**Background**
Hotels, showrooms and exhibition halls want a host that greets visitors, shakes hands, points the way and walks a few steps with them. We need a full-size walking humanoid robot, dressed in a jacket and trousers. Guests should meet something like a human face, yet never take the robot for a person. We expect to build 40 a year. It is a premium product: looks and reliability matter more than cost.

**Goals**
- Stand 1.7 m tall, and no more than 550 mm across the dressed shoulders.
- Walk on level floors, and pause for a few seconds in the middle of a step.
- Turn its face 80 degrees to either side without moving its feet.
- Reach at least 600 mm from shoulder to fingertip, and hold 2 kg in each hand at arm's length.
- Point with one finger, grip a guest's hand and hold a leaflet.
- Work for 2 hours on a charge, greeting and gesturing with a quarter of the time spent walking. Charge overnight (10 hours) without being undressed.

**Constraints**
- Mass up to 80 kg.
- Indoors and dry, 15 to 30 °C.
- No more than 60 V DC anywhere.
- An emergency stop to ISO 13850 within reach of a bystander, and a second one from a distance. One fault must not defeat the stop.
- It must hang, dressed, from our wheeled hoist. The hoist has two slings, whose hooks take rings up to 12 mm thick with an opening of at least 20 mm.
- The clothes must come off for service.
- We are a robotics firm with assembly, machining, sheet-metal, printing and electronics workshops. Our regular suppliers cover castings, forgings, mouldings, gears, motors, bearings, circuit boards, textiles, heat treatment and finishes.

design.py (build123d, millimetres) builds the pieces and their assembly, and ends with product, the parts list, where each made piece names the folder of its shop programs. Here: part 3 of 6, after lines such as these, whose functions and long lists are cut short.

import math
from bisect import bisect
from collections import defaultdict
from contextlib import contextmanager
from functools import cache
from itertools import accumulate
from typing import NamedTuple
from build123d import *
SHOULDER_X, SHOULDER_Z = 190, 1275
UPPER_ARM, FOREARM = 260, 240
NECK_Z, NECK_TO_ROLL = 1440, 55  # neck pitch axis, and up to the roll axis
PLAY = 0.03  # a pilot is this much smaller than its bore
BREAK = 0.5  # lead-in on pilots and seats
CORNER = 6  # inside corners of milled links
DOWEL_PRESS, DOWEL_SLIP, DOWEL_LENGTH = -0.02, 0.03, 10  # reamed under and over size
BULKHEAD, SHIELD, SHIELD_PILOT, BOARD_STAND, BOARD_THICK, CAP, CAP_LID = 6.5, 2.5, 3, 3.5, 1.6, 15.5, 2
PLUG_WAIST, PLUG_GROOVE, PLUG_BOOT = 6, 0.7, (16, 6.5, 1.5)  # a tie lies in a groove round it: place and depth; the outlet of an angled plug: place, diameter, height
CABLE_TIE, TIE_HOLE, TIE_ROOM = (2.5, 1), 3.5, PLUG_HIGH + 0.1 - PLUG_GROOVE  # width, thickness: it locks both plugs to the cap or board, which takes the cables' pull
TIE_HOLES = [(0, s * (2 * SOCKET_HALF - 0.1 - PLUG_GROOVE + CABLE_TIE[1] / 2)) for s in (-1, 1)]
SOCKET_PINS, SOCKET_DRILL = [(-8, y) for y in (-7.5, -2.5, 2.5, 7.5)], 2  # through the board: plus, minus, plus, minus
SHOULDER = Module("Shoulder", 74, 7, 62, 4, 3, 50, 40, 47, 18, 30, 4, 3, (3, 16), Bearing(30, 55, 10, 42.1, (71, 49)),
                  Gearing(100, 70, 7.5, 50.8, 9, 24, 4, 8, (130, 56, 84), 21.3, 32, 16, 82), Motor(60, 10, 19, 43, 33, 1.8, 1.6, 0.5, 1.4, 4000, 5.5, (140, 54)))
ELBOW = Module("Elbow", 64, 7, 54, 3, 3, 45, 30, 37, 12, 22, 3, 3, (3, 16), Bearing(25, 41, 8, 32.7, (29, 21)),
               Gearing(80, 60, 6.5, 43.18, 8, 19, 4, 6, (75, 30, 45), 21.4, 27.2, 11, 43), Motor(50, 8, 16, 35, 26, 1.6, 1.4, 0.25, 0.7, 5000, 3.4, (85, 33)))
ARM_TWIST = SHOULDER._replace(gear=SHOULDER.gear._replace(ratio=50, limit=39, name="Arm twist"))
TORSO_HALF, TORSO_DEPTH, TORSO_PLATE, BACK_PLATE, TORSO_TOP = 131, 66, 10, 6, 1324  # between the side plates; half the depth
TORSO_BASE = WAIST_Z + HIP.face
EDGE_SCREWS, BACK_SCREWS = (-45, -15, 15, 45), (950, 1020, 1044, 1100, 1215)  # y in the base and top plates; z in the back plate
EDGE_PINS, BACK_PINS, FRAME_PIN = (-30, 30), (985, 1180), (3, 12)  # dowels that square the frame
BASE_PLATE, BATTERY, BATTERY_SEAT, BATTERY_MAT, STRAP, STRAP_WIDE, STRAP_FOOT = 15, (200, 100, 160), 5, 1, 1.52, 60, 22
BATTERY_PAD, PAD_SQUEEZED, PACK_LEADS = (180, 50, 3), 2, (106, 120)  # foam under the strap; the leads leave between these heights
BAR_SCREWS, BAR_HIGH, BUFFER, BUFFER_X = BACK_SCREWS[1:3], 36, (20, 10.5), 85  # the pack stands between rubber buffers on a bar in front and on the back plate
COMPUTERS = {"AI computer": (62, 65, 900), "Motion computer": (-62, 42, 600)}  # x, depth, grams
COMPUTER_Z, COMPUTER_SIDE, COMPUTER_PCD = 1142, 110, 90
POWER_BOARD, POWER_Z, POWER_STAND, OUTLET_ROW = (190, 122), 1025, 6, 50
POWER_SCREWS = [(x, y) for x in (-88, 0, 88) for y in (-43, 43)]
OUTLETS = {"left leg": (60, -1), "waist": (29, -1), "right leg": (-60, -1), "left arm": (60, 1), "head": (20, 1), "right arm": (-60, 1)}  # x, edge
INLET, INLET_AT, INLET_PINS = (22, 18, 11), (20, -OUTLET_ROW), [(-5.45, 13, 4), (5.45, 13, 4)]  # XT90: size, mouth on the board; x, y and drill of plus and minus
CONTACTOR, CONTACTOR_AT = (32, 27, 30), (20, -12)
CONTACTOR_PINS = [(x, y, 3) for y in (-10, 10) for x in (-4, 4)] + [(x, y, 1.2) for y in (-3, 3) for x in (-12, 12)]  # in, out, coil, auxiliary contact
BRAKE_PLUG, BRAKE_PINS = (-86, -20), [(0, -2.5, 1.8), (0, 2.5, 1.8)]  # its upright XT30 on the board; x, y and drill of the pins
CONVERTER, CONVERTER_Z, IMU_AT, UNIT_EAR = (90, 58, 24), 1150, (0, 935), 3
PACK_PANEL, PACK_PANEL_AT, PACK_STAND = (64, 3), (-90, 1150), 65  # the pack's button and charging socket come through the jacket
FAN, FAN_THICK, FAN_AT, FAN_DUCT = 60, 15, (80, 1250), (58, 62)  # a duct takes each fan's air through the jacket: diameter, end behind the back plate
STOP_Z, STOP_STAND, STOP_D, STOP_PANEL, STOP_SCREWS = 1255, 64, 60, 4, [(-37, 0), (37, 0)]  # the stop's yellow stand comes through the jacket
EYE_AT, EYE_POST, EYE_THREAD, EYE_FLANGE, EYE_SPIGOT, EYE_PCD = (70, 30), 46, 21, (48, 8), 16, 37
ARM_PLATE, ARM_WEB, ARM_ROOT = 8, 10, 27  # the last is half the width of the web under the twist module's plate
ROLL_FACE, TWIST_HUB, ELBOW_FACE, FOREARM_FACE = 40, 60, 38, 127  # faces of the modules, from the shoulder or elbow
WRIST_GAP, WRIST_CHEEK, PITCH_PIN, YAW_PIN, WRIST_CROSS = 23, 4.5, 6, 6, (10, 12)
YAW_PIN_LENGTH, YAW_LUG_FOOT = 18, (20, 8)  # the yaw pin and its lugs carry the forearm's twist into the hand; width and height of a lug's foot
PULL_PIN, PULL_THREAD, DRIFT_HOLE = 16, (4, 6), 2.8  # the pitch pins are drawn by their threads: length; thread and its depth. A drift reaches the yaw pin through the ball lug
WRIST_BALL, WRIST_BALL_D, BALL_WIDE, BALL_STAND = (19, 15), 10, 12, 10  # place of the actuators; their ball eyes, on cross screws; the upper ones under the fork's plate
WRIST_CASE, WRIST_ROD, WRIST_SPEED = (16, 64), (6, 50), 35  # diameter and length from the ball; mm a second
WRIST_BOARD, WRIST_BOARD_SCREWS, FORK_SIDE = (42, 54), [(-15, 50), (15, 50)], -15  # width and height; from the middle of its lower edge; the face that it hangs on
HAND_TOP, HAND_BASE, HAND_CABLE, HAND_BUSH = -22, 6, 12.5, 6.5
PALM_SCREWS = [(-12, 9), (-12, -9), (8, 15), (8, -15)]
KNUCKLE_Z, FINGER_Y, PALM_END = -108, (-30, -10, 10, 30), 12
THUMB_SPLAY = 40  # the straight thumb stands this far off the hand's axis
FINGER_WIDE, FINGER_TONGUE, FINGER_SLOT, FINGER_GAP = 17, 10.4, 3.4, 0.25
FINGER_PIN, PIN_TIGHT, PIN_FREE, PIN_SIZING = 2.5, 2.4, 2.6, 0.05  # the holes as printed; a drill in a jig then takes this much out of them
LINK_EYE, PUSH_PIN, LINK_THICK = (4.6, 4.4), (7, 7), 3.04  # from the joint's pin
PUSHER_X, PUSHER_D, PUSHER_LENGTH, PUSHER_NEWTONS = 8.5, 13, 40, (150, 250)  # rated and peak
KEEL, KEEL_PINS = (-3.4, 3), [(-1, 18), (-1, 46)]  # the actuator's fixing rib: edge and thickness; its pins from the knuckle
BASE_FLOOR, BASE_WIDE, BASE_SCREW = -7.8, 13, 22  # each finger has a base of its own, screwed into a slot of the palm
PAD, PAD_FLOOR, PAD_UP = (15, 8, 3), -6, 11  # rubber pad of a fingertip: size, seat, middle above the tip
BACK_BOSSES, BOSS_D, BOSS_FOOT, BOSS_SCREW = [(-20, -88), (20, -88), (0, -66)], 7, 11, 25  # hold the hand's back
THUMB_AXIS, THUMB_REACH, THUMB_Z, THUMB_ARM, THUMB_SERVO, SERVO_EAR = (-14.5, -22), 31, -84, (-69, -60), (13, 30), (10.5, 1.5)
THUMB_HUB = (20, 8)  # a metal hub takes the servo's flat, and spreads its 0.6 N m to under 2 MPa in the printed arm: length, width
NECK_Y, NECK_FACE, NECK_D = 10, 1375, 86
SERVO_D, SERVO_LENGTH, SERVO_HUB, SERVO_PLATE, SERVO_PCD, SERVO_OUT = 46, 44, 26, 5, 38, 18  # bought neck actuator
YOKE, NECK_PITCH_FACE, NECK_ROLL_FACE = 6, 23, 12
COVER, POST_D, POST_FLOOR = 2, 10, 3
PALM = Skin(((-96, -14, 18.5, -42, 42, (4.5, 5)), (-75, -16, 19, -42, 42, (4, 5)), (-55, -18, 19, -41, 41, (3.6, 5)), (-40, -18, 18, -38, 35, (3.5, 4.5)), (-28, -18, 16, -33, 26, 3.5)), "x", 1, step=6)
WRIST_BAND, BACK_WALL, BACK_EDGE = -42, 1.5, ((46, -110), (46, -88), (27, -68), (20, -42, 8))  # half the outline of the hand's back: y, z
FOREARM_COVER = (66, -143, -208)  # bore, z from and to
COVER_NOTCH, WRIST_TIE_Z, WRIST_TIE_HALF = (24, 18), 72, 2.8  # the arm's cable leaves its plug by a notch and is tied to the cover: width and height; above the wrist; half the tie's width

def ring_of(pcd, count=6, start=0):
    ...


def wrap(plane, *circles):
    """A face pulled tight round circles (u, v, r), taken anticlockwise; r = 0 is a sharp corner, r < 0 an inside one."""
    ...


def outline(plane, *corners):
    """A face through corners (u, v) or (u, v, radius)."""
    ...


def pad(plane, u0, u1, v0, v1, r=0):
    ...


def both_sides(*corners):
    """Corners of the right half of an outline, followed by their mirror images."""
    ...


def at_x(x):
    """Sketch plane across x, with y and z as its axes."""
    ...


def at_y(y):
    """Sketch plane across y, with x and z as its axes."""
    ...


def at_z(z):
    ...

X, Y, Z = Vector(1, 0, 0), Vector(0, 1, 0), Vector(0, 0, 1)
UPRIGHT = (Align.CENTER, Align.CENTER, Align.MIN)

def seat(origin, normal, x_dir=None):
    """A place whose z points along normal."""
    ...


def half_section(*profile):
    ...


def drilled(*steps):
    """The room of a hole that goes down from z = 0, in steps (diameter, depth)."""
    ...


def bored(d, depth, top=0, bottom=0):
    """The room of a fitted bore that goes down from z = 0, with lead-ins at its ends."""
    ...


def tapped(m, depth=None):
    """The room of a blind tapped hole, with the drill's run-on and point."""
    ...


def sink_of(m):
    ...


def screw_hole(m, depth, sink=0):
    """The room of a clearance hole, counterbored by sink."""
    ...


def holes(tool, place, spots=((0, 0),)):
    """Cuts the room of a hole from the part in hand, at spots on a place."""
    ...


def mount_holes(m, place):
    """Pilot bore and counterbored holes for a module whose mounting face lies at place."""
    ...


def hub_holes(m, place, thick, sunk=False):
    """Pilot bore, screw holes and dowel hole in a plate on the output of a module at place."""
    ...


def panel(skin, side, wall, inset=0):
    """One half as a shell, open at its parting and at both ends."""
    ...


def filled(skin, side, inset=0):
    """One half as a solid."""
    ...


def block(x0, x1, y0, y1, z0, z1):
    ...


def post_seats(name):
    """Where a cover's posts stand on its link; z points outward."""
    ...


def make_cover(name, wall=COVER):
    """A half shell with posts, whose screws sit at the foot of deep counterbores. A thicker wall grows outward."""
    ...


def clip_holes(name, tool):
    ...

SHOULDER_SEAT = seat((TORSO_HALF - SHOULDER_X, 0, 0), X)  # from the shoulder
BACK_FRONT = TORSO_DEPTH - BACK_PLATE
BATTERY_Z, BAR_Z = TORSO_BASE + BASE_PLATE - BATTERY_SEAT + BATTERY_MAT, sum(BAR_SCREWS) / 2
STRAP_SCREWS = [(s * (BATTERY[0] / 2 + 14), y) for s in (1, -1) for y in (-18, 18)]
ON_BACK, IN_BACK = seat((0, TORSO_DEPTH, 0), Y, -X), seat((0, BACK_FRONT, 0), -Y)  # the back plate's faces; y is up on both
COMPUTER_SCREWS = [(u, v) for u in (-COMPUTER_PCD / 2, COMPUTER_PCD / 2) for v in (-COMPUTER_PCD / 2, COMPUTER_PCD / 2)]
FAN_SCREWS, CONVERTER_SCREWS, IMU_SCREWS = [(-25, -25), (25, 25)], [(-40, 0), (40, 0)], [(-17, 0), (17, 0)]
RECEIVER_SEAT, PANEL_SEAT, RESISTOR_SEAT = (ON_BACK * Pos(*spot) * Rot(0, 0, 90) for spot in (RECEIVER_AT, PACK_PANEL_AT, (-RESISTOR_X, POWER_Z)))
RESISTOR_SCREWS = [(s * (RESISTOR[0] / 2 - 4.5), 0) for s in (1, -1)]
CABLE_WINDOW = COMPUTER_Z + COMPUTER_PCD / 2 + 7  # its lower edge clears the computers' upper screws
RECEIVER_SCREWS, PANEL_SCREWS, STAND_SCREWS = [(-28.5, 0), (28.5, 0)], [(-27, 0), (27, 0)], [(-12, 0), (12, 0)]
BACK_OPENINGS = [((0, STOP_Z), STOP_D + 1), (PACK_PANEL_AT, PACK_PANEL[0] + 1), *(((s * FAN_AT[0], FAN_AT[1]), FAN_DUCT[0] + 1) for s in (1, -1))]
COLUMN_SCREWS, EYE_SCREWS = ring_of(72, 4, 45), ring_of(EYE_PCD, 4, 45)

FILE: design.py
def make_back_plate():
    """Stiffens the frame and carries the electrics."""
    with BuildPart() as plate:
        extrude(pad(at_y(BACK_FRONT), -TORSO_HALF, TORSO_HALF, TORSO_BASE + 14, 1292), BACK_PLATE, Y)
        windows = [(-70, 70, 992, 1062), (34, 108, 921, 962), (-108, -34, 921, 962), (-30, 30, CABLE_WINDOW, CABLE_WINDOW + 34), (-22, 22, 1234, 1278)]
        for x0, x1, z0, z1 in windows:
            extrude(pad(at_y(BACK_FRONT), x0, x1, z0, z1, 8), BACK_PLATE, Y, mode=Mode.SUBTRACT)
        for s in (1, -1):
            holes(drilled((FAN - 6, BACK_PLATE)), ON_BACK, [(s * FAN_AT[0], FAN_AT[1])])
            holes(drilled((4, BACK_PLATE)), ON_BACK * Pos(s * FAN_AT[0], FAN_AT[1]), FAN_SCREWS)
            holes(tapped(3), seat((s * TORSO_HALF, TORSO_DEPTH - BACK_PLATE / 2, 0), s * X, Z), [(z, 0) for z in BACK_SCREWS])
            holes(drilled((FRAME_PIN[0] + DOWEL_SLIP, FRAME_PIN[1] / 2)), seat((s * TORSO_HALF, TORSO_DEPTH - BACK_PLATE / 2, 0), s * X, Z), [(z, 0) for z in BACK_PINS])
        for x, _, _ in COMPUTERS.values():
            holes(screw_hole(3, BACK_PLATE, sink_of(3)), ON_BACK * Pos(-x, COMPUTER_Z), COMPUTER_SCREWS)
        for centre, spots in (((0, POWER_Z), POWER_SCREWS), ((0, CONVERTER_Z), CONVERTER_SCREWS), (IMU_AT, IMU_SCREWS), ((0, STOP_Z), STOP_SCREWS)):
            holes(drilled((3, BACK_PLATE)), ON_BACK * Pos(*centre), spots)
        holes(drilled((3, BACK_PLATE)), RECEIVER_SEAT, RECEIVER_SCREWS)
        holes(drilled((3, BACK_PLATE)), PANEL_SEAT, STAND_SCREWS)
        holes(drilled((3, BACK_PLATE)), RESISTOR_SEAT, RESISTOR_SCREWS)
    return plate.part


def make_battery_bar():
    """Takes the pack's weight in a forward fall."""
    with BuildPart() as bar:
        extrude(pad(at_y(-BACK_FRONT), -TORSO_HALF, TORSO_HALF, BAR_Z - BAR_HIGH / 2, BAR_Z + BAR_HIGH / 2), BACK_PLATE, -Y)
        for s in (1, -1):
            holes(tapped(3), seat((s * TORSO_HALF, BACK_PLATE / 2 - TORSO_DEPTH, 0), s * X, Z), [(z, 0) for z in BAR_SCREWS])
    return bar.part


def strap_line():
    """The inside of the strap, from foot to foot."""
    half, foot, top = BATTERY[0] / 2 + 1.5, TORSO_BASE + BASE_PLATE, BATTERY_Z + BATTERY[2] + PAD_SQUEEZED
    return half, foot, top


def make_battery_strap():
    """Holds the pack down in its seat; inside bend radius of one thickness."""
    (half, foot, top), t = strap_line(), STRAP
    side = [(half + STRAP_FOOT, foot), (half + STRAP_FOOT, foot + t), (half + t, foot + t, t), (half + t, top + t, 2 * t)]
    inside = [(half, top, t), (half, foot, 2 * t)]
    flip = lambda corners: [(-c[0], *c[1:]) for c in corners[::-1]]
    with BuildPart() as strap:
        extrude(outline(at_y(-STRAP_WIDE / 2), *side, *flip(side), *flip(inside), *inside), STRAP_WIDE, Y)
        holes(screw_hole(4, t), Pos(0, 0, foot + t), STRAP_SCREWS)
    return strap.part


def make_battery_mat():
    """Keeps the pack off the screw heads in its seat."""
    with BuildPart() as mat:
        extrude(pad(at_z(0), -BATTERY[0] / 2, BATTERY[0] / 2, -BATTERY[1] / 2, BATTERY[1] / 2, 8), BATTERY_MAT, Z)
    return mat.part


def make_battery():
    with BuildPart() as pack:
        extrude(pad(at_z(0), -BATTERY[0] / 2, BATTERY[0] / 2, -BATTERY[1] / 2, BATTERY[1] / 2, 8), BATTERY[2], Z)
        fillet(pack.faces().sort_by(Axis.Z)[-1].edges(), 3)
        add(block(-40, 40, BATTERY[1] / 2, BATTERY[1] / 2 + 9.6, *PACK_LEADS))  # its three leads leave this block
    return pack.part


def make_pack_panel():
    """The flange stands on z = 0; the button lies toward +x, the charging socket toward -x."""
    d, thick = PACK_PANEL
    with BuildPart() as flange:
        Cylinder(d / 2, thick, align=UPRIGHT)
        extrude(pad(at_z(0), -21, 21, -11, 11, 4), 24, -Z)
        with Locations((-11, 0, thick), (11, 0, thick)):
            Cylinder(9.5, 3, align=UPRIGHT)
        holes(drilled((13, 10)), Pos(-11, 0, thick + 3))
        holes(screw_hole(3, thick), Pos(0, 0, thick), PANEL_SCREWS)
    return flange.part


def make_panel_stand():
    """A tube on the back plate; the lead leaves by the window at its foot."""
    d, _ = PACK_PANEL
    with BuildPart() as stand:
        Cylinder(d / 2, PACK_STAND, align=UPRIGHT)
        with BuildSketch(Plane.XY.offset(UNIT_EAR)):
            Circle(d / 2 - 3)
            with Locations(*PANEL_SCREWS):
                Circle(4.5, mode=Mode.SUBTRACT)
        extrude(amount=PACK_STAND, mode=Mode.SUBTRACT)
        extrude(pad(at_x(0), -8, 8, UNIT_EAR, 30, 4), d, -X, mode=Mode.SUBTRACT)
        holes(screw_hole(3, UNIT_EAR), Pos(0, 0, UNIT_EAR), STAND_SCREWS)
        holes(drilled((4, 7)), Pos(0, 0, PACK_STAND), PANEL_SCREWS)
    return stand.part


def make_inlet():
    """Its mouth lies at y = 0 and faces -y."""
    wide, deep, high = INLET
    with BuildPart() as socket:
        extrude(pad(at_z(0), -wide / 2, wide / 2, 0, deep), high, Z)
        extrude(inlet_nose(0.1), 10, Y, mode=Mode.SUBTRACT)
    return socket.part


def inlet_nose(play=0):
    half, low, high = INLET[0] / 2 - 1.2 + play, 1.2 - play, INLET[2] - 1.2 + play
    return outline(at_y(0), (-half, low), (half - 2.5, low), (half, low + 2.5), (half, high - 2.5), (half - 2.5, high), (-half, high))


def make_battery_plug():
    with BuildPart() as plug:
        extrude(inlet_nose(), 10, Y)
        extrude(pad(at_y(0), -INLET[0] / 2, INLET[0] / 2, 0, INLET[2], 1), 8, -Y)
    return plug.part


def make_contactor():
    with BuildPart() as case:
        Box(*CONTACTOR, align=UPRIGHT)
        fillet(case.edges().filter_by(Axis.Z), 2)
    return case.part


def make_battery_pad():
    with BuildPart() as foam:
        Box(*BATTERY_PAD, align=UPRIGHT)
    return foam.part


def make_computer(depth):
    """A finned case on z = 0, with its ports on the upper side."""
    half = COMPUTER_SIDE / 2
    with BuildPart() as case:
        extrude(pad(at_z(0), -half, half, -half, half, 6), depth, Z)
        with Locations((0, 0, depth)):
            with GridLocations(12, 0, 8, 1):
                Box(6, 2 * half, 20, mode=Mode.SUBTRACT)
        with Locations((0, half, 16)):
            with GridLocations(24, 0, 4, 1):
                Box(14, 8, 8, mode=Mode.SUBTRACT)
        holes(drilled((3, 8)), seat((0, 0, 0), -Z), COMPUTER_SCREWS)
    return case.part


def make_box_unit(size, spots):
    """A potted case with two fixing ears."""
    wide, high, deep = size
    with BuildPart() as case:
        extrude(pad(at_z(0), -wide / 2, wide / 2, -high / 2, high / 2, 3), UNIT_EAR, Z)
        extrude(pad(at_z(0), 9 - wide / 2, wide / 2 - 9, -high / 2, high / 2, 2), deep, Z)
        holes(screw_hole(3, UNIT_EAR), Pos(0, 0, UNIT_EAR), spots)
    return case.part


def make_fan():
    with BuildPart() as fan:
        extrude(pad(at_z(0), -FAN / 2, FAN / 2, -FAN / 2, FAN / 2, 4), FAN_THICK, Z)
        holes(drilled((FAN - 3, FAN_THICK)), Pos(0, 0, FAN_THICK))
        Cylinder(13, FAN_THICK - 1, align=UPRIGHT)
        with Locations((0, 0, FAN_THICK / 2)):
            with PolarLocations(20.5, 7):
                Box(17, 1, 13, rotation=(50, 0, 0))
        holes(screw_hole(4, FAN_THICK), Pos(0, 0, FAN_THICK), ring_of(50 * math.sqrt(2), 4, 45))
    return fan.part


def outlet_seat(name):
    x, edge = OUTLETS[name]
    return Pos(-x, edge * OUTLET_ROW, BOARD_THICK) * Rot(0, 0, 90 * edge)


def make_power_board():
    with BuildPart() as board:
        extrude(pad(at_z(0), -POWER_BOARD[0] / 2, POWER_BOARD[0] / 2, -POWER_BOARD[1] / 2, POWER_BOARD[1] / 2), BOARD_THICK, Z)
        holes(drilled((3.2, BOARD_THICK)), Pos(0, 0, BOARD_THICK), POWER_SCREWS)
        for name in OUTLETS:
            holes(drilled((SOCKET_DRILL, BOARD_THICK)), outlet_seat(name), SOCKET_PINS)
            holes(drilled((TIE_HOLE, BOARD_THICK)), outlet_seat(name) * Pos(PLUG_WAIST, 0, 0), TIE_HOLES)
        for centre, spots in ((INLET_AT, INLET_PINS), (CONTACTOR_AT, CONTACTOR_PINS), (BRAKE_PLUG, BRAKE_PINS)):
            for x, y, d in spots:
                holes(drilled((d, BOARD_THICK)), Pos(*centre, BOARD_THICK), [(x, y)])
    return board.part


def eye_post_profile():
    (flange, thick), spigot = EYE_FLANGE, EYE_SPIGOT - PLAY
    return [(0, -4), (spigot, -4, BREAK), (spigot, 0), (flange, 0, 0.3), (flange, thick, BREAK), (EYE_BOLT_COLLAR, thick), (EYE_BOLT_COLLAR, EYE_POST, 0.3), (0, EYE_POST)]


def make_eye_post():
    """Brings a lifting eye up into the collar; spigot and flange take the sling's pull to the side."""
    with BuildPart() as post:
        revolve(half_section(*eye_post_profile()), Axis.Z)
        holes(tapped(EYE_BOLT_D, EYE_THREAD), Pos(0, 0, EYE_POST))
        holes(screw_hole(6, EYE_FLANGE[1]), Pos(0, 0, EYE_FLANGE[1]), EYE_SCREWS)
    return post.part


def make_stop_stand():
    """A cup on the back plate, with the 22.3 hole of IEC 60947-5-1; its face is the yellow ground of ISO 13850."""
    with BuildPart() as stand:
        extrude(wrap(at_z(0), (*STOP_SCREWS[0], 6), (0, 0, STOP_D / 2), (*STOP_SCREWS[1], 6), (0, 0, STOP_D / 2)), UNIT_EAR, Z)
        Cylinder(STOP_D / 2, STOP_STAND, align=UPRIGHT)
        holes(drilled((STOP_D - 6, STOP_STAND - STOP_PANEL), (22.3, STOP_STAND)), seat((0, 0, 0), -Z))
        extrude(pad(at_y(0), -8, 12, 12, 38, 4), STOP_D, -Y, mode=Mode.SUBTRACT)  # cable way
        holes(screw_hole(3, UNIT_EAR), Pos(0, 0, UNIT_EAR), STOP_SCREWS)
    return stand.part


def back_openings():
    with BuildSketch(Plane(ON_BACK)) as openings:
        for spot, d in BACK_OPENINGS:
            with Locations(spot):
                Circle(d / 2)
    return openings.sketch


def make_upper_back_cover():
    d, end = FAN_DUCT
    with BuildPart() as cover:
        add(make_cover("Upper back cover"))
        extrude(back_openings(), end, Y, mode=Mode.SUBTRACT)
        for s in (1, -1):
            fan = ON_BACK * Pos(s * FAN_AT[0], FAN_AT[1])
            with Locations(fan * Pos(0, 0, FAN_THICK + 0.5)):
                Cylinder(d / 2, end - FAN_THICK - 0.5, align=UPRIGHT)
                Cylinder(d / 2 + 1.5, 34, align=UPRIGHT)
                Cylinder(d / 2 - COVER, end - FAN_THICK - 0.5 - COVER, align=UPRIGHT, mode=Mode.SUBTRACT)
            with BuildSketch(Plane(fan)):  # grille
                with GridLocations(0, 7, 1, 7):
                    Rectangle(d, 5)
                Circle(d / 2 - COVER - 1, mode=Mode.INTERSECT)
            extrude(amount=end, mode=Mode.SUBTRACT)
    return cover.part


# ================================================================ stop button and lifting eye, as sold
EMERGENCY_STOP_D = 22  # threaded body in the hole
EMERGENCY_STOP_COLLAR = 29.5  # collar diameter
EMERGENCY_STOP_COLLAR_H = 11  # collar height
EMERGENCY_STOP_HEAD = 40  # mushroom head diameter
EMERGENCY_STOP_HEAD_H = 19  # head height
EMERGENCY_STOP_RISE = 39  # head's top above the panel, without a key
EMERGENCY_STOP_TRAVEL = 5  # travel to the latch
EMERGENCY_STOP_KEY_D = 0  # lock barrel in the head, 0 for twist release
EMERGENCY_STOP_PANEL = 2  # panel thickness that it is drawn for
EMERGENCY_STOP_MAX_PANEL = 5  # thickest panel
EMERGENCY_STOP_NUT = 29  # fixing ring diameter
EMERGENCY_STOP_NUT_H = 6  # fixing ring height
EMERGENCY_STOP_DEEP = 47  # depth behind the panel's front, without solder tabs
EMERGENCY_STOP_BLOCK_W = 10  # width of one contact block
EMERGENCY_STOP_BLOCK_L = 38  # length of the contact blocks
EMERGENCY_STOP_BLOCKS = 2  # contact blocks side by side
EMERGENCY_STOP_SCREW = 5.5  # head of a terminal screw, turned from behind (0: solder tabs)
EMERGENCY_STOP_TERM_W = 0  # solder tab's width (0: screw terminals)
EMERGENCY_STOP_TERM_T = 0  # solder tab's thickness
EMERGENCY_STOP_TERM_L = 0  # solder tab's length
EYE_BOLT_D = 10  # thread, major diameter
EYE_BOLT_PITCH = 1.5  # thread pitch
EYE_BOLT_L = 17  # thread length below the collar
EYE_BOLT_COLLAR = 25  # collar diameter
EYE_BOLT_E = 8  # collar height
EYE_BOLT_OUTER = 45  # ring, outer diameter
EYE_BOLT_INNER = 25  # ring, inner diameter
EYE_BOLT_H = 45  # from the seat to the ring's top


def make_emergency_stop_body():
    with BuildPart() as body:
        Cylinder(EMERGENCY_STOP_COLLAR / 2, EMERGENCY_STOP_COLLAR_H, align=(Align.CENTER, Align.CENTER, Align.MIN))
        fillet(body.edges().group_by(Axis.Z)[-1], 1.2)
        Cylinder(EMERGENCY_STOP_D / 2, EMERGENCY_STOP_MAX_PANEL + EMERGENCY_STOP_NUT_H + 2, rotation=(180, 0, 0), align=(Align.CENTER, Align.CENTER, Align.MIN))
        with Locations((0, 0, EMERGENCY_STOP_COLLAR_H)):
            Cylinder(0.41 * EMERGENCY_STOP_D + 0.15, 2 * EMERGENCY_STOP_TRAVEL + 2, mode=Mode.SUBTRACT)  # the head's stem slides here
    return body.part


def make_emergency_stop_head():
    with BuildPart() as head:
        with Locations((0, 0, EMERGENCY_STOP_RISE - EMERGENCY_STOP_HEAD_H / 2)):
            Cylinder(EMERGENCY_STOP_HEAD / 2, EMERGENCY_STOP_HEAD_H)
        fillet(head.edges().group_by(Axis.Z)[-1], 0.5 * EMERGENCY_STOP_HEAD_H)
        fillet(head.edges().group_by(Axis.Z)[0], 1.5)
        with Locations((0, 0, EMERGENCY_STOP_COLLAR_H - 0.8)):
            Cylinder(0.41 * EMERGENCY_STOP_D, EMERGENCY_STOP_RISE - EMERGENCY_STOP_COLLAR_H - 2, align=(Align.CENTER, Align.CENTER, Align.MIN))
        if EMERGENCY_STOP_KEY_D:
            with Locations((0, 0, EMERGENCY_STOP_RISE - 1)):
                Cylinder(EMERGENCY_STOP_KEY_D / 2, 5, align=(Align.CENTER, Align.CENTER, Align.MIN))
            with Locations((0, 0, EMERGENCY_STOP_RISE + 4)):
                Box(2, 0.55 * EMERGENCY_STOP_KEY_D, 6, mode=Mode.SUBTRACT)  # keyway
        else:
            with BuildSketch(Plane.XY.offset(EMERGENCY_STOP_RISE)):  # arrows that show the way to turn
                for a in (0, 120, 240):
                    SlotArc(CenterArc((0, 0), 0.19 * EMERGENCY_STOP_HEAD, a, 60), 0.035 * EMERGENCY_STOP_HEAD)
                    with Locations(Location((0.19 * EMERGENCY_STOP_HEAD * math.cos(math.radians(a)), 0.19 * EMERGENCY_STOP_HEAD * math.sin(math.radians(a)), 0), (0, 0, a + 30))):
                        RegularPolygon(0.07 * EMERGENCY_STOP_HEAD, 3)
            extrude(amount=-0.7, mode=Mode.SUBTRACT)
    return head.part


def make_emergency_stop_nut():
    with BuildPart() as nut:
        with Locations((0, 0, -EMERGENCY_STOP_PANEL - EMERGENCY_STOP_NUT_H / 2)):
            Cylinder(EMERGENCY_STOP_NUT / 2, EMERGENCY_STOP_NUT_H)
            with PolarLocations(EMERGENCY_STOP_NUT / 2, 12):
                Cylinder(0.05 * EMERGENCY_STOP_NUT, EMERGENCY_STOP_NUT_H, mode=Mode.SUBTRACT)
            Cylinder(EMERGENCY_STOP_D / 2, EMERGENCY_STOP_NUT_H, mode=Mode.SUBTRACT)
    return nut.part


def make_emergency_stop_contacts():
    top = -EMERGENCY_STOP_MAX_PANEL - EMERGENCY_STOP_NUT_H - 2
    with BuildPart() as contacts:
        with Locations((0, 0, top - 3)):
            Box(EMERGENCY_STOP_COLLAR, EMERGENCY_STOP_COLLAR, 6)  # coupling on the body's end
        fillet(contacts.edges().filter_by(Axis.Z), 2)
        with Locations((0, 0, (top - 6 - EMERGENCY_STOP_DEEP) / 2)):
            with GridLocations(EMERGENCY_STOP_BLOCK_W, 0, EMERGENCY_STOP_BLOCKS, 1):
                Box(EMERGENCY_STOP_BLOCK_W - 0.3, EMERGENCY_STOP_BLOCK_L, EMERGENCY_STOP_DEEP + top - 6)
        if EMERGENCY_STOP_SCREW:
            with GridLocations(EMERGENCY_STOP_BLOCK_W, EMERGENCY_STOP_BLOCK_L, EMERGENCY_STOP_BLOCKS, 2):
                with Locations((0, 0, 8 - EMERGENCY_STOP_DEEP)):
                    Box(4.5, 12, 4.5, mode=Mode.SUBTRACT)  # the wire goes in at the block's end
            with GridLocations(EMERGENCY_STOP_BLOCK_W, EMERGENCY_STOP_BLOCK_L - 10, EMERGENCY_STOP_BLOCKS, 2):
                with Locations((0, 0, -EMERGENCY_STOP_DEEP)):
                    Cylinder(EMERGENCY_STOP_SCREW / 2 + 0.5, 6, mode=Mode.SUBTRACT)
                with Locations((0, 0, 2.2 - EMERGENCY_STOP_DEEP)):
                    Cylinder(EMERGENCY_STOP_SCREW / 2, 2.4)  # terminal screw, sunk
                with Locations((0, 0, 1 - EMERGENCY_STOP_DEEP)):
                    Box(EMERGENCY_STOP_SCREW, 1, 1.6, mode=Mode.SUBTRACT)
        else:
            with Locations((0, 0, -EMERGENCY_STOP_DEEP - EMERGENCY_STOP_TERM_L / 2)):
                with GridLocations(EMERGENCY_STOP_BLOCK_W, EMERGENCY_STOP_BLOCK_L - 1.6 * EMERGENCY_STOP_TERM_W, EMERGENCY_STOP_BLOCKS, 2):
                    Box(EMERGENCY_STOP_TERM_W, EMERGENCY_STOP_TERM_T, EMERGENCY_STOP_TERM_L)
    return contacts.part

def make_eye_bolt_bolt():
    wire = (EYE_BOLT_OUTER - EYE_BOLT_INNER) / 2
    middle = EYE_BOLT_H - EYE_BOLT_OUTER / 2
    with BuildPart() as bolt:
        Cylinder(EYE_BOLT_D / 2, EYE_BOLT_L, align=(Align.CENTER, Align.CENTER, Align.MAX))
        chamfer(bolt.faces().sort_by(Axis.Z)[0].edges(), EYE_BOLT_PITCH * 0.6)
        # the collar rises as a cone into the ring
        Cylinder(EYE_BOLT_COLLAR / 2, 0.45 * EYE_BOLT_E, align=(Align.CENTER, Align.CENTER, Align.MIN))
        with Locations((0, 0, 0.45 * EYE_BOLT_E)):
            Cone(0.49 * EYE_BOLT_COLLAR, 0.28 * wire, 0.55 * EYE_BOLT_E, align=(Align.CENTER, Align.CENTER, Align.MIN))
        with Locations(Location((0, 0, middle), (90, 0, 0))):
            Torus(EYE_BOLT_OUTER / 2 - wire / 2, wire / 2)
    return bolt.part


# ================================================================ arms
ARM_ROLL_SEAT = seat((0, -ROLL_FACE, 0), -Y, Z)  # from the shoulder
TWIST_SEAT = seat((0, 0, -TWIST_HUB - ARM_TWIST.face), Z)
ELBOW_SEAT = seat((-ELBOW_FACE, 0, 0), -X, Z)  # from the elbow
FOREARM_SEAT = seat((0, 0, -FOREARM_FACE), -Z)
WRIST_TOP = FOREARM - FOREARM_FACE - ELBOW.face  # from the wrist up to the twist output
PALM_TOP = HAND_TOP - HAND_BASE
COVER_SCREW_Z = 70  # above the wrist
UPPER_BALL = WRIST_TOP - ARM_PLATE - BALL_STAND
BALL_LUG = WRIST_BALL[1] - BALL_WIDE / 2  # half the width of the lugs between the ball eyes
ON_FORK = seat((FORK_SIDE, 0, WRIST_TOP - ARM_PLATE / 2 - WRIST_BOARD_SCREWS[0][1]), -X, -Y)  # the wrist board's place; y is up


def make_shoulder_bracket():
    """From the pitch output to the roll module."""
    inner, r, front = TORSO_HALF - SHOULDER_X + SHOULDER.face, SHOULDER.od / 2 + 2, -ROLL_FACE - SHOULDER.plate
    with BuildPart() as bracket:
        extrude(outline(at_z(-r), (inner, 24), (inner, front), (r, front), (r, -ROLL_FACE), (inner + ARM_PLATE, -ROLL_FACE, CORNER), (inner + ARM_PLATE, 24)), 2 * r, Z)
        extrude(wrap(at_y(-50), (0, 0, r), (inner, r, 0), (inner, -r, 0)), 80, Y, mode=Mode.INTERSECT)
        extrude(wrap(at_x(-60), (0, 0, 24), (CORNER - ROLL_FACE, r, 0), (front, r, 0), (front, -r, 0), (CORNER - ROLL_FACE, -r, 0)), 110, X, mode=Mode.INTERSECT)
        hub_holes(SHOULDER, SHOULDER_SEAT, ARM_PLATE)
        mount_holes(SHOULDER, ARM_ROLL_SEAT)
    return bracket.part


def make_arm_yoke():
    """From the roll output to the twist output."""
    back, r = -ROLL_FACE - SHOULDER.face, 22
    front, shelf = back - ARM_PLATE, ARM_PLATE - TWIST_HUB
    with BuildPart() as yoke:
        extrude(outline(at_x(-r), (front, r), (front, -TWIST_HUB), (r, -TWIST_HUB), (r, shelf), (back, shelf, CORNER), (back, r)), 2 * r, X)
        extrude(wrap(at_y(-60), (0, 0, r), (-r, -TWIST_HUB, 0), (r, -TWIST_HUB, 0)), 90, Y, mode=Mode.INTERSECT)
        extrude(wrap(at_z(-TWIST_HUB), (0, 0, r), (-r, front, 0), (r, front, 0)), 90, Z, mode=Mode.INTERSECT)
        hub_holes(SHOULDER, ARM_ROLL_SEAT, ARM_PLATE, sunk=True)
        hub_holes(ARM_TWIST, TWIST_SEAT * Rot(0, 0, 90), ARM_PLATE)
    return yoke.part


def make_upper_arm():
    """From the twist module down the inner side to the elbow's output."""
    r, top, near, far = ARM_TWIST.od / 2 + 2, -TWIST_HUB - 1, -ARM_TWIST.od / 2 - CORNER, -ELBOW_FACE - ELBOW.face
    shelf, low, half = top - ARM_TWIST.plate, -UPPER_ARM - 20, ARM_ROOT
    with BuildPart() as arm:
        extrude(outline(at_y(-r), (r, top), (near - ARM_WEB, top), (near - ARM_WEB, -160, 10), (far - ARM_WEB, -174, 10), (far - ARM_WEB, low), (far, low), (far, -178, 10), (near, -164, 10),
                        (near, shelf, CORNER), (r, shelf)), 2 * r, Y)
        extrude(wrap(at_z(low), (0, 0, r), (near + CORNER, half + 10, -10), (-60, half, 0), (-60, -half, 0), (near + CORNER, -half - 10, -10)), 230, Z, mode=Mode.INTERSECT)
        waist = wrap(at_x(-60), (0, -UPPER_ARM, 20), (50, -118, -30), (half, shelf - 2 * CORNER, 0), (-half, shelf - 2 * CORNER, 0), (-50, -118, -30))
        extrude(pad(at_x(-60), -r, r, low - 1, shelf - 2 * CORNER) - waist, 100, X, mode=Mode.SUBTRACT)
        mount_holes(ARM_TWIST, TWIST_SEAT * Rot(0, 0, 90))
        hub_holes(ELBOW, Pos(0, 0, -UPPER_ARM) * ELBOW_SEAT, ARM_WEB, sunk=True)
        clip_holes("upper arm", drilled((4, ARM_WEB)))
        for place in post_seats("upper arm cover"):
            holes(tapped(3), place)
            holes(tapped(3), Pos(0, -40, 0) * place * Rot(180, 0, 0))  # for the other arm's cover
    return arm.part


def make_forearm():
    """Carries the elbow module and the twist module."""
    r, near, waist = ELBOW.od / 2 + 2, -ELBOW_FACE, 20
    far, shelf, low = near - ELBOW.plate, -FOREARM_FACE, -FOREARM_FACE - ELBOW.plate
    with BuildPart() as arm:
        extrude(outline(at_y(-r), (far, r), (far, low), (r, low), (r, shelf), (near, shelf, CORNER), (near, r)), 2 * r, Y)
        cut = pad(at_x(far), -r, r, shelf + CORNER, r) - wrap(at_x(far), (0, 0, r), (-waist, shelf + CORNER, 0), (waist, shelf + CORNER, 0))
        extrude(cut, ELBOW.plate, X, mode=Mode.SUBTRACT)
        cut = pad(at_z(low), far, r, -r, r) - wrap(at_z(low), (0, 0, r), (near + 2, waist + CORNER, -CORNER), (far, waist, 0), (far, -waist, 0), (near + 2, -waist - CORNER, -CORNER))
        extrude(cut, ELBOW.plate + CORNER, Z, mode=Mode.SUBTRACT)
        mount_holes(ELBOW, ELBOW_SEAT)
        mount_holes(ELBOW, FOREARM_SEAT)
    return arm.part


def make_wrist_fork():
    """From the twist output to the wrist, which is its origin."""
    wide, under, (bx, by) = WRIST_GAP + WRIST_CHEEK, WRIST_TOP - ARM_PLATE, WRIST_BALL
    with BuildPart() as fork:
        extrude(outline(at_z(WRIST_TOP), (FORK_SIDE, -wide), (14, -wide), (bx + 5, -by - 2), (bx + 5, by + 2), (14, wide), (FORK_SIDE, wide)), WRIST_TOP + 8, -Z)
        extrude(wrap(at_y(-wide), (0, 0, 6), (19, under - CORNER, -CORNER), (bx + 5, under, 0), (bx + 5, WRIST_TOP, 0), (FORK_SIDE, WRIST_TOP, 0), (FORK_SIDE, under, 0)), 2 * wide, Y, mode=Mode.INTERSECT)
        extrude(pad(at_x(-20), -WRIST_GAP, WRIST_GAP, -30, under, CORNER), 50, X, mode=Mode.SUBTRACT)
        extrude(outline(at_x(bx + 5), *both_sides((BALL_LUG, UPPER_BALL - 4), (BALL_LUG, under, CORNER), (by + 1, under), (by + 1, under + 1))), 9, -X)
        hub_holes(ELBOW, Pos(0, 0, FOREARM) * FOREARM_SEAT, ARM_PLATE)
        holes(drilled((3, 2 * BALL_LUG)), seat((bx, BALL_LUG, UPPER_BALL), Y))
        holes(tapped(3), ON_FORK, WRIST_BOARD_SCREWS)
        holes(drilled((PITCH_PIN + DOWEL_PRESS, 2 * wide)), seat((0, wide, 0), Y))
        for s in (1, -1):
            holes(drilled((3, WRIST_CHEEK)), seat((0, s * wide, COVER_SCREW_Z), s * Y))
    return fork.part


def wrist_socket():
    return Pos(0, 0, BOARD_THICK) * Rot(0, 0, -90)


def make_wrist_board():
    """The end of an arm's chain: it makes the hand's 12 V, and links the servos' bus to CAN."""
    wide, high = WRIST_BOARD
    with BuildPart() as board:
        extrude(pad(at_z(0), -wide / 2, wide / 2, 0, high), BOARD_THICK, Z)
        holes(drilled((3.2, BOARD_THICK)), Pos(0, 0, BOARD_THICK), WRIST_BOARD_SCREWS)
        holes(drilled((SOCKET_DRILL, BOARD_THICK)), wrist_socket(), SOCKET_PINS)
    return board.part


def wrist_tie():
    """On the outside of the forearm cover, over the board's plug; x points up the arm."""
    return Rot(0, 0, -8) * seat((-FOREARM_COVER[0] / 2 - COVER, 0, WRIST_TIE_Z), -X, Z)


def make_forearm_cover():
    """A sleeve round the wrist actuators; its origin is the wrist."""
    bore, top, low = FOREARM_COVER[0], FOREARM + FOREARM_COVER[1], FOREARM + FOREARM_COVER[2]
    with BuildPart() as cover:
        revolve(half_section((bore, low), (bore + 2 * COVER, low, 0.6), (bore + 2 * COVER, top, 0.6), (bore, top)), Axis.Z)
        for s in (1, -1):
            with Locations(seat((0, s * (WRIST_GAP + WRIST_CHEEK), COVER_SCREW_Z), s * Y)):
                Cylinder(POST_D / 2, bore / 2 + COVER / 2 - WRIST_GAP - WRIST_CHEEK, align=UPRIGHT)
            holes(screw_hole(3, 20, 20 - POST_FLOOR), seat((0, s * (WRIST_GAP + WRIST_CHEEK + 20), COVER_SCREW_Z), s * Y))
        extrude(pad(at_x(0), -COVER_NOTCH[0] / 2, COVER_NOTCH[0] / 2, low - 5, low + COVER_NOTCH[1], 4), bore, -X, mode=Mode.SUBTRACT)
        with Locations(*(wrist_tie() * Pos(0, s * WRIST_TIE_HALF) for s in (1, -1))):
            Box(CABLE_TIE[0] + 1, CABLE_TIE[1] + 0.6, 4 * COVER, mode=Mode.SUBTRACT)
    return cover.part


def make_wrist_cross():
    (wide, high), half = WRIST_CROSS, WRIST_GAP - 0.1
    with BuildPart() as cross:
        Box(wide, 2 * half, high)
        holes(drilled((YAW_PIN + DOWEL_SLIP, wide)), seat((wide / 2, 0, 0), X))
        for s in (1, -1):
            holes(drilled((PITCH_PIN + 0.1, PULL_PIN - WRIST_CHEEK + 0.5)), seat((0, s * half, 0), s * Y))  # drilled from both ends, hence the play
    return cross.part


def make_pull_pin():
    """ISO 8735; its tapped end is up."""
    m, depth = PULL_THREAD
    with BuildPart() as pin:
        revolve(half_section((0, 0), (PITCH_PIN, 0, BREAK), (PITCH_PIN, PULL_PIN), (m, PULL_PIN), (m, PULL_PIN - depth), (0, PULL_PIN - depth)), Axis.Z)
    return pin.part


def make_hand_base():
    gap, top, (bx, by), (wide, high) = WRIST_CROSS[0] / 2 + 0.1, HAND_TOP, WRIST_BALL, YAW_LUG_FOOT
    with BuildPart() as base:
        side = [(-17, 16, 6), (2, 16, 5), (6, 19, 4), (bx + 5, 19, 5)]  # narrow where it passes the fork
        extrude(outline(at_z(top), *side, *((x, -y, r) for x, y, r in side[::-1])), HAND_BASE, -Z)
        for x in (gap, -gap - 3.9):
            extrude(wrap(at_x(x), (0, 0, 6), (-wide / 2, top + high, 0), (-wide / 2, top, 0), (wide / 2, top, 0), (wide / 2, top + high, 0)), 3.9, X)
        extrude(pad(at_z(top), bx - 3, bx + 4, -BALL_LUG, BALL_LUG), 3 - top, Z)
        holes(drilled((YAW_PIN + DOWEL_PRESS, YAW_PIN_LENGTH)), seat((YAW_PIN_LENGTH / 2, 0, 0), X))
        holes(drilled((3, 2 * BALL_LUG)), seat((bx, BALL_LUG, 0), Y))
        holes(drilled((DRIFT_HOLE, 7)), seat((bx + 4, 0, 0), X))
        holes(screw_hole(3, HAND_BASE), Pos(0, 0, top), PALM_SCREWS)
        holes(drilled((HAND_BUSH, HAND_BASE)), Pos(HAND_CABLE, 0, top))  # cable way
    return base.part


def ball_eye():
    """The closed eye at the end of a wrist actuator; its bore runs along y, its neck along z."""
    with BuildPart() as eye:
        extrude(wrap(at_y(-1.5), (0, 0, 6.5), (3, 11, 0), (-3, 11, 0)), 3, Y)
        Sphere(WRIST_BALL_D / 2 + 0.03, mode=Mode.SUBTRACT)
    return eye.part


def make_wrist_case():
    (d, length), rod = WRIST_CASE, WRIST_ROD[0] + 0.06
    with BuildPart() as case:
        add(ball_eye())
        revolve(half_section((0, 8), (9, 8), (d, 12), (d, length - 14), (10, length - 10), (10, length), (rod, length), (rod, 18), (0, 18)), Axis.Z)
    return case.part


def make_wrist_rod():
    with BuildPart() as rod:
        add(ball_eye())
        revolve(half_section((0, 8), (3, 8), (WRIST_ROD[0], 12), (WRIST_ROD[0], WRIST_ROD[1]), (0, WRIST_ROD[1])), Axis.Z)
    return rod.part


def make_wrist_ball():
    """Swaged into its eye; long necks let it lean 42 degrees. Its bore runs along z."""
    half = BALL_WIDE / 2
    with BuildPart() as ball:
        Sphere(WRIST_BALL_D / 2)
        revolve(half_section((0, -half), (5.6, -half), (4.4, -4.8), (4.4, 4.8), (5.6, half), (0, half)), Axis.Z)
        Cylinder(1.52, BALL_WIDE, mode=Mode.SUBTRACT)
    return ball.part


# ================================================================ hands
# A finger's pieces have their origin on their first pin; the finger points down and curls toward -x.
def pin_holes(d, spots, length=200):
    holes(drilled((d, length)), seat((0, length / 2, 0), Y), [(x, -z) for x, z in spots])


def curled(spot, angle):
    """A spot (x, z) turned about the joint's pin, the way a finger bends."""
    return tuple(Vector(spot).rotate(Axis.Z, -angle))[:2]


def knuckle_pins(splay=0):
    """For finger, link and actuator."""
    return [(0, 0), curled((-LINK_EYE[0], LINK_EYE[1]), -splay), *KEEL_PINS]


def knuckle(place, splay=0):
    """Adds the slotted lug on which a finger turns, and cuts the trough of its actuator."""
    with BuildPart() as lug:
        extrude(wrap(at_y(-FINGER_TONGUE / 2), (0, 0, 4), (3.5, PALM_END + 1, 0), (BASE_FLOOR, PALM_END + 1, 0), (*knuckle_pins(splay)[1], 3)), FINGER_TONGUE, Y)
        add(block(-10, 10, -FINGER_SLOT / 2, FINGER_SLOT / 2, -10, PALM_END), mode=Mode.SUBTRACT)
    add(place * lug.part)
    r, rib = PUSHER_D / 2 + 0.1, KEEL[1] / 2 + 0.1
    extrude(place * wrap(at_z(PALM_END - 0.1), (PUSHER_X, 0, r), (20, -r, 0), (20, r, 0)), 60, Z, mode=Mode.SUBTRACT)
    add(place * block(KEEL[0] - 0.2, 5, -rib, rib, KEEL_PINS[0][1] - 3.5, KEEL_PINS[1][1] + 3.5), mode=Mode.SUBTRACT)


def make_finger_base():
    """Knuckle and bed of the actuator, whose push it takes up by itself."""
    with BuildPart() as base:
        add(block(BASE_FLOOR, 3.5, -BASE_WIDE / 2, BASE_WIDE / 2, PALM_END, PALM_END + PUSHER_LENGTH))
        knuckle(Pos())
        pin_holes(PIN_TIGHT, knuckle_pins())
        holes(drilled((4, 5)), seat((BASE_FLOOR, 0, BASE_SCREW), -X))
    return base.part


def base_screws():
    """Where the heads of the fingers' screws bear in the palm."""
    return [seat((BASE_FLOOR - 2, y, KNUCKLE_Z + BASE_SCREW), -X) for y in FINGER_Y]


def back_outline(play=0):
    return outline(at_x(0), *both_sides(*((y + play, z + play, *r) for y, z, *r in BACK_EDGE)))


def make_left_palm():
    (tx, ty), (low, high), end, half = THUMB_AXIS, THUMB_ARM, KNUCKLE_Z + PALM_END, BASE_WIDE / 2 + 0.2
    with BuildPart() as palm:
        add(filled(PALM, 1))
        add(filled(PALM, 1, BACK_WALL) & block(0, 30, -60, 60, -120, WRIST_BAND), mode=Mode.SUBTRACT)
        extrude(back_outline(0.2), 30, X, mode=Mode.SUBTRACT)
        add(filled(PALM, -1))
        add(Pos(tx, ty, 0) * Solid.revolve(half_section((0, low - 11), (17, low - 11, 4), (17, PALM_TOP), (0, PALM_TOP)), 360, Axis.Z))  # ball of the thumb
        for y, z in BACK_BOSSES:
            add(block(0, BOSS_FOOT, y - 3.3, y + 3.3, z - 5, z + 5))
        for y, place in zip(FINGER_Y, base_screws()):
            add(block(BASE_FLOOR, 1.5, y - half, y + half, end - 1, end + PUSHER_LENGTH), mode=Mode.SUBTRACT)
            holes(screw_hole(3, 12, 10), place * Pos(0, 0, 10))
        add(block(-30, BASE_FLOOR + 0.2, -60, ty + 9, low - FINGER_GAP, high + FINGER_GAP), mode=Mode.SUBTRACT)  # the thumb swings in here
        holes(drilled((THUMB_SERVO[0] + 0.2, THUMB_SERVO[1]), (4.2, PALM_TOP - low + 8)), Pos(tx, ty, PALM_TOP))
        holes(drilled((4, 7)), Pos(0, 0, PALM_TOP), [*PALM_SCREWS, (tx + SERVO_EAR[0], ty)])
        holes(screw_hole(3, 40, 40 - BOSS_SCREW + 4), seat((BOSS_FOOT - 40, 0, 0), -X, -Y), BACK_BOSSES)
        holes(drilled((6, 20)), Pos(HAND_CABLE, 0, PALM_TOP))  # ways for the leads
        holes(drilled((5, 13)), seat((2, ty, WRIST_BAND - 5), X))
    return palm.part


def make_left_hand_back():
    """A shell that widens toward the knuckles, with a rib that runs out over each of them."""
    with BuildPart() as back:
        add(panel(PALM, 1, BACK_WALL))
        extrude(back_outline(), 30, X, mode=Mode.INTERSECT)
        with BuildSketch(at_x(BOSS_FOOT)):
            with Locations(*BACK_BOSSES):
                Circle(BOSS_D / 2)
        extrude(amount=7)
        for y in FINGER_Y:
            for z, across, wide, deep in ((-103, 1, 3, 1), (-97, 1, 6.5, 2.2), (-84, 0.95, 5.5, 2.2), (-60, 0.6, 1.5, 0.6)):
                with BuildSketch(at_z(z)):
                    with Locations((18.3 - 0.6 * (across * y / 30) ** 2, across * y)):
                        Ellipse(deep, wide)
            loft(ruled=True)
        holes(drilled((4, 5)), seat((BOSS_FOOT, 0, 0), -X, -Y), BACK_BOSSES)
    return back.part


def make_thumb_base():
    """Turns about z and reaches out along x."""
    low, high = THUMB_ARM
    end = THUMB_Z + PALM_END
    with BuildPart() as base:
        extrude(pad(at_z(end), THUMB_REACH - 9, THUMB_REACH + 16, -10, 10, 7), PUSHER_LENGTH + 2, Z)
        fillet(base.faces().sort_by(Axis.Z)[-1].edges(), 3)
        extrude(wrap(at_z(low), (0, 0, 6), (THUMB_REACH - 4, -6, 0), (THUMB_REACH - 4, 6, 0)), high - low, Z)
        knuckle(Pos(THUMB_REACH, 0, THUMB_Z), THUMB_SPLAY)
        pin_holes(PIN_TIGHT, [(THUMB_REACH + x, THUMB_Z + z) for x, z in knuckle_pins(THUMB_SPLAY)])
        extrude(thumb_hub_outline(0.1), high - low, Z, mode=Mode.SUBTRACT)
    return base.part


def thumb_hub_outline(play=0):
    long, wide = THUMB_HUB
    return wrap(at_z(THUMB_ARM[0]), (0, 0, wide / 2 + play), (long - wide, 0, wide / 2 + play))


def thumb_bore():
    """For the servo's flatted shaft."""
    with BuildSketch(at_z(THUMB_ARM[0])) as bore:
        Circle(2.02)
        with Locations((3.52, 0)):
            Rectangle(4, 4, mode=Mode.SUBTRACT)
    return bore.sketch


def make_thumb_hub(bore=None):
    """bore is the pilot hole, before it is broached."""
    high = THUMB_ARM[1] - THUMB_ARM[0]
    with BuildPart() as hub:
        extrude(thumb_hub_outline(), high, Z)
        extrude(bore or thumb_bore(), high, Z, mode=Mode.SUBTRACT)
    return hub.part


def phalanx_pins(length, splay=0):
    """For the actuator and the tip."""
    return [curled(PUSH_PIN, splay), (0, -length)]


def make_phalanx(length, splay=0):
    half, inner, push = FINGER_WIDE / 2, FINGER_TONGUE / 2 + FINGER_GAP, curled(PUSH_PIN, splay)
    with BuildPart() as bone:
        extrude(pad(at_z(11), -8.2, push[0] + 3.3, -half, half, 4.5), length + 20, -Z)
        extrude(wrap(at_y(-half), (0, 0, 3.6), (-3, -7.5, 0), (-8, -13, 0), (0, -length, 7.2), (9, -12, 0), (*push, 3.2)), FINGER_WIDE, Y, mode=Mode.INTERSECT)
        for z0, z1, wide, deep in ((-12, 12, inner, 14), (-length - 12, 10.5 - length, inner, 12), (-length, 0, FINGER_SLOT / 2, 6)):
            add(block(-deep, deep, -wide, wide, z0, z1), mode=Mode.SUBTRACT)
        pin_holes(PIN_FREE, [(0, 0)])
        pin_holes(PIN_TIGHT, phalanx_pins(length, splay))
    return bone.part


def pad_seat(length):
    return seat((PAD_FLOOR, 0, PAD_UP - length), -X, Z)


def make_fingertip(length):
    with BuildPart() as tip:
        for z, x, deep, wide in ((-9.5, 0, 7.4, 8.2), (-0.5 * length, -0.6, 7.2, 7.9), (8 - length, -2, 6.2, 7), (2.5 - length, -3, 4.4, 5), (-length, -3.5, 1.6, 2)):
            with BuildSketch(at_z(z)):
                with Locations((x, 0)):
                    Ellipse(deep, wide)
        loft()
        extrude(wrap(at_y(-FINGER_TONGUE / 2), (0, 0, 5.5), (-4.6, -11, 0), (4.6, -11, 0), (*LINK_EYE, 2.8)), FINGER_TONGUE, Y)
        add(block(-10, 10, -FINGER_SLOT / 2, FINGER_SLOT / 2, -8.5, 10), mode=Mode.SUBTRACT)
        with BuildSketch(Plane(pad_seat(length))):
            SlotOverall(PAD[0] + 0.4, PAD[1] + 0.4)
        extrude(amount=PAD[2], mode=Mode.SUBTRACT)
        pin_holes(PIN_FREE, [(0, 0)])
        pin_holes(PIN_TIGHT, [LINK_EYE])
    return tip.part


def make_finger_pad():
    with BuildPart() as rubber:
        with BuildSketch():
            SlotOverall(*PAD[:2])
        extrude(amount=PAD[2])
    return rubber.part


def link_length(phalanx):
    return math.hypot(2 * LINK_EYE[0], phalanx)


def make_finger_link(phalanx):
    """Crosses the phalanx from the palm side to the back, and so bends the outer joint."""
    length = link_length(phalanx)
    with BuildPart() as link:
        extrude(wrap(at_z(0), (0, 0, 2.6), (7, -7.3, -6), (length - 7, -7.3, -6), (length, 0, 2.6), (length - 7, 7.3, -6), (7, 7.3, -6)), LINK_THICK, Z)
        holes(drilled((PIN_FREE, LINK_THICK)), Pos(0, 0, LINK_THICK), [(0, 0), (length, 0)])
    return link.part


def make_pusher_case():
    """Micro screw actuator on its fixing rib; the rod leaves at z = 0, downward."""
    spots = [(x - PUSHER_X, z - PALM_END) for x, z in KEEL_PINS]
    with BuildPart() as case:
        revolve(half_section((3.06, 0), (PUSHER_D, 0, 0.4), (PUSHER_D, PUSHER_LENGTH, 0.4), (0, PUSHER_LENGTH), (0, 22), (3.06, 22)), Axis.Z)
        extrude(pad(at_y(-KEEL[1] / 2), KEEL[0] - PUSHER_X, -4, spots[0][1] - 3, spots[1][1] + 3, 1), KEEL[1], Y)
        pin_holes(FINGER_PIN + 0.04, spots)
    return case.part


def make_pusher_rod():
    """Its slotted head lies at the origin."""
    with BuildPart() as rod:
        extrude(pad(at_y(-1.5), -4, 4, -2.6, 2.6, 1), 3, Y)
        with Locations((0, 0, 2)):
            Cylinder(1.48, 24, align=UPRIGHT)
        with BuildSketch(Plane.XZ):
            SlotCenterToCenter(3.2, FINGER_PIN + 0.06)
        extrude(amount=3, both=True, mode=Mode.SUBTRACT)
    return rod.part


def make_thumb_servo():
    (d, length), (reach, thick) = THUMB_SERVO, SERVO_EAR
    with BuildPart() as case:
        revolve(half_section((4.06, 0), (d, 0, 0.4), (d, length), (0, length), (0, 6), (4.06, 6)), Axis.Z)
        extrude(wrap(at_z(length), (0, 0, d / 2 - 0.5), (reach, 0, 3.5)), thick, Z)
        holes(screw_hole(3, thick), Pos(reach, 0, length + thick))
    return case.part


def make_thumb_shaft():
    """It goes through the thumb's arm, and runs in the palm beyond it."""
    with BuildPart() as shaft:
        revolve(half_section((0, -18), (4, -18, 0.3), (4, 5.9), (0, 5.9)), Axis.Z)
        add(block(1.5, 3, -3, 3, -18, -1), mode=Mode.SUBTRACT)
    return shaft.part


# ================================================================ neck
SERVO_FACE = SERVO_PLATE + 1
NECK_YAW_SEAT = Pos(0, 0, NECK_FACE - NECK_Z)  # from the neck's pitch axis
NECK_PITCH_SEAT = seat((NECK_PITCH_FACE, 0, 0), X)
NECK_ROLL_SEAT = seat((0, -NECK_ROLL_FACE, NECK_TO_ROLL), -Y)
SERVO_SCREWS, SERVO_HUB_SCREWS = ring_of(SERVO_PCD, 4, 45), ring_of(SERVO_OUT, 4, 45)


def make_servo_case():
    """The mounting face is z = 0."""
    with BuildPart() as case:
        revolve(half_section((0, -SERVO_LENGTH), (SERVO_D, -SERVO_LENGTH, 1), (SERVO_D, 0, 0.5), (SERVO_HUB + 3, 0), (SERVO_HUB + 3, 2, 0.3), (SERVO_HUB + 0.1, 2), (SERVO_HUB + 0.1, -8), (0, -8)), Axis.Z)
        holes(drilled((3, 8)), Pos(), SERVO_SCREWS)
        with Locations((0, 8, -SERVO_LENGTH), (0, -8, -SERVO_LENGTH)):  # sockets, in and on
            Box(6, 11, 5, align=UPRIGHT, mode=Mode.SUBTRACT)
    return case.part


def make_servo_output():
    with BuildPart() as output:
        revolve(half_section((0, -7.9), (SERVO_HUB, -7.9), (SERVO_HUB, SERVO_FACE, 0.3), (8 - PLAY, SERVO_FACE), (8 - PLAY, SERVO_FACE + 2, 0.3), (0, SERVO_FACE + 2)), Axis.Z)
        holes(drilled((3, 8)), Pos(0, 0, SERVO_FACE), SERVO_HUB_SCREWS)
    return output.part


def servo_holes(place):
    holes(bored(SERVO_HUB + 3 + PLAY, SERVO_PLATE, bottom=BREAK), place * Pos(0, 0, SERVO_PLATE))
    holes(screw_hole(3, SERVO_PLATE, sink_of(3)), place * Pos(0, 0, SERVO_PLATE), SERVO_SCREWS)


def servo_hub_holes(place, bore=8.02):
    holes(bored(bore, YOKE, bottom=0.3), place * Pos(0, 0, SERVO_FACE + YOKE))
    holes(screw_hole(3, YOKE), place * Pos(0, 0, SERVO_FACE + YOKE), SERVO_HUB_SCREWS)


def neck_column_profile():
    low = TORSO_TOP - NECK_FACE
    return [(SERVO_D + 8, low), (82, low, 0.3), (82, low + 5, 0.5), (SERVO_D + 14, low + 5), (SERVO_D + 14, SERVO_PLATE - 1.5, 0.5), (SERVO_D + 4, SERVO_PLATE - 1.5), (SERVO_D + 4, SERVO_PLATE), (SERVO_HUB + 3 + PLAY, SERVO_PLATE), (SERVO_HUB + 3 + PLAY, 0, 0.3), (SERVO_D + 8, 0)]


def make_neck_column():
    with BuildPart() as column:
        revolve(half_section(*neck_column_profile()), Axis.Z)
        holes(screw_hole(3, SERVO_PLATE, sink_of(3)), Pos(0, 0, SERVO_PLATE), SERVO_SCREWS)
        holes(screw_hole(4, 5), Pos(0, 0, TORSO_TOP - NECK_FACE + 5), COLUMN_SCREWS)
    return column.part
